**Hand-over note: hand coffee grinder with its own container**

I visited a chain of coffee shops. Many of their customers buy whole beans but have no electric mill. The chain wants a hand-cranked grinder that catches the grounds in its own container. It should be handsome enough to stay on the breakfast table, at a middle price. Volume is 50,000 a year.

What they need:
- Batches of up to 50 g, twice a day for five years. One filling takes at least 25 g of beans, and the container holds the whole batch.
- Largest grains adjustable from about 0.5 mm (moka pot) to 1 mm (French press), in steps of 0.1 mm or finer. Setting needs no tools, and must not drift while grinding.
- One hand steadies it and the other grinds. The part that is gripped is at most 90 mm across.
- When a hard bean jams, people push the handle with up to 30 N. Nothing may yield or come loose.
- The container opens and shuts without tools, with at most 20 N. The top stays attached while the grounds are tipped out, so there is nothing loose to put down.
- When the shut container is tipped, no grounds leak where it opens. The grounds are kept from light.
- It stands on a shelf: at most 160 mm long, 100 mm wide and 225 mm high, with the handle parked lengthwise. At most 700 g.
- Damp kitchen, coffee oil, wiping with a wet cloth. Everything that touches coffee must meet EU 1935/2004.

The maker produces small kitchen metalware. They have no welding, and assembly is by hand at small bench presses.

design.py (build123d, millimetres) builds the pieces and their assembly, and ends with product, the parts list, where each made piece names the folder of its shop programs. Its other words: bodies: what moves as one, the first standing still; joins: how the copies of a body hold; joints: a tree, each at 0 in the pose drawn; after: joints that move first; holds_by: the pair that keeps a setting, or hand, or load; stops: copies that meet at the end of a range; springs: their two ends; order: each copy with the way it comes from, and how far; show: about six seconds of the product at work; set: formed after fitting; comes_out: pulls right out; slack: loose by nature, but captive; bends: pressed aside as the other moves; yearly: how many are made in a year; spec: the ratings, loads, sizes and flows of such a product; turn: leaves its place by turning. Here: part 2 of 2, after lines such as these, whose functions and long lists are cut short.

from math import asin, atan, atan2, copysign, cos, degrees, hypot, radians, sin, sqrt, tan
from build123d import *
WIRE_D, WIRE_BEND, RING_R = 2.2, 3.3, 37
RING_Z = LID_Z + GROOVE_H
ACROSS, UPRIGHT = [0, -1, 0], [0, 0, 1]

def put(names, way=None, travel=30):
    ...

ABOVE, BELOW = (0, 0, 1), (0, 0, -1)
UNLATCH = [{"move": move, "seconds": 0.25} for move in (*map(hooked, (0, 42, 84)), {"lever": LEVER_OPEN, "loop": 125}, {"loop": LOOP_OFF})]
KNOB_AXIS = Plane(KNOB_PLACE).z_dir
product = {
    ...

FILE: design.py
    "order": [
        {"group": "clamp", "steps": [put("Band half-1"), put("Band pin-1", ACROSS, 15), put("Band half-2", ACROSS, 45),
                                     put("Lever-1", (1, 0, 0), 25), put("Lever rivet-1", ACROSS, 18)]},
        put("Jar-1"), put("@clamp", ABOVE, 60), put("Tie plate-1", (-1, 0, 0), 20),  # the open band is sprung over the bead
        {"group": "bridge", "steps": [put("Bridge-1"), put("Bush-1", ABOVE, 35)]},
        {"group": "nut", "steps": [put("Notched disc-1"), put("Adjusting nut-1", BELOW)]},
        {"group": "spindle", "steps": [put("Shaft-1"), put("Cone insert-1", ABOVE, 85), put("Cone burr-1", ABOVE, 85), put("Spring-1", ABOVE, 70), put("Thrust washer-1", ABOVE, 60)]},
        {"group": "crank", "steps": [put("Crank-1"), put("Knob-1", KNOB_AXIS), put("Knob pin-1", KNOB_AXIS, 40)]},
        {"group": "lid", "steps": [put("Lid-1"), {**put("Lid wire-1", BELOW, 30), "turn": {"at": [RING_R, 0, RING_Z], "axis": ACROSS, "angle": 20}}, put("Gasket-1", BELOW)]},
        {"group": "mill", "steps": [
            put("Burr holder-1"), put("Skirt-1", ABOVE), put("Hopper-1", ABOVE), put("@bridge", ABOVE, 35), put("Screw-1, Screw-2", ABOVE, 50),
            put("Ring burr-1", BELOW), put("@lid", BELOW, 40), put("Cushion-1", BELOW), put("Retaining plate-1", BELOW), put("Screw-3, Screw-4", BELOW),
            put("@spindle", BELOW, 90), put("Thrust washer-2", ABOVE), put("@nut", ABOVE), put("Locking washer-1", ABOVE),
            put("@crank", ABOVE), put("Cap nut-1", ABOVE)]},
        put("@mill", ABOVE), put("Loop-1", (1, 0, 0.6)),
    ],
    "spec": {"size": [139, 80, 201], "grams": 610,
             "loads": [{"on": "Knob-1", "newtons": 30, "way": [0, 1, 0]}, {"joint": "crank", "newton_metres": 2},
                       {"on": "Cone burr-1", "newtons": 150, "way": list(BELOW)}, {"joint": "lever", "newtons": 40}]},
    "show": [{"move": {"crank": 1080}, "seconds": 2.6, "steady": True}, *UNLATCH[1:],
             {"move": {"lid": 45}, "seconds": 0.9}, {"move": {"lid": 0}, "seconds": 0.8}, *UNLATCH[-2::-1]],
}
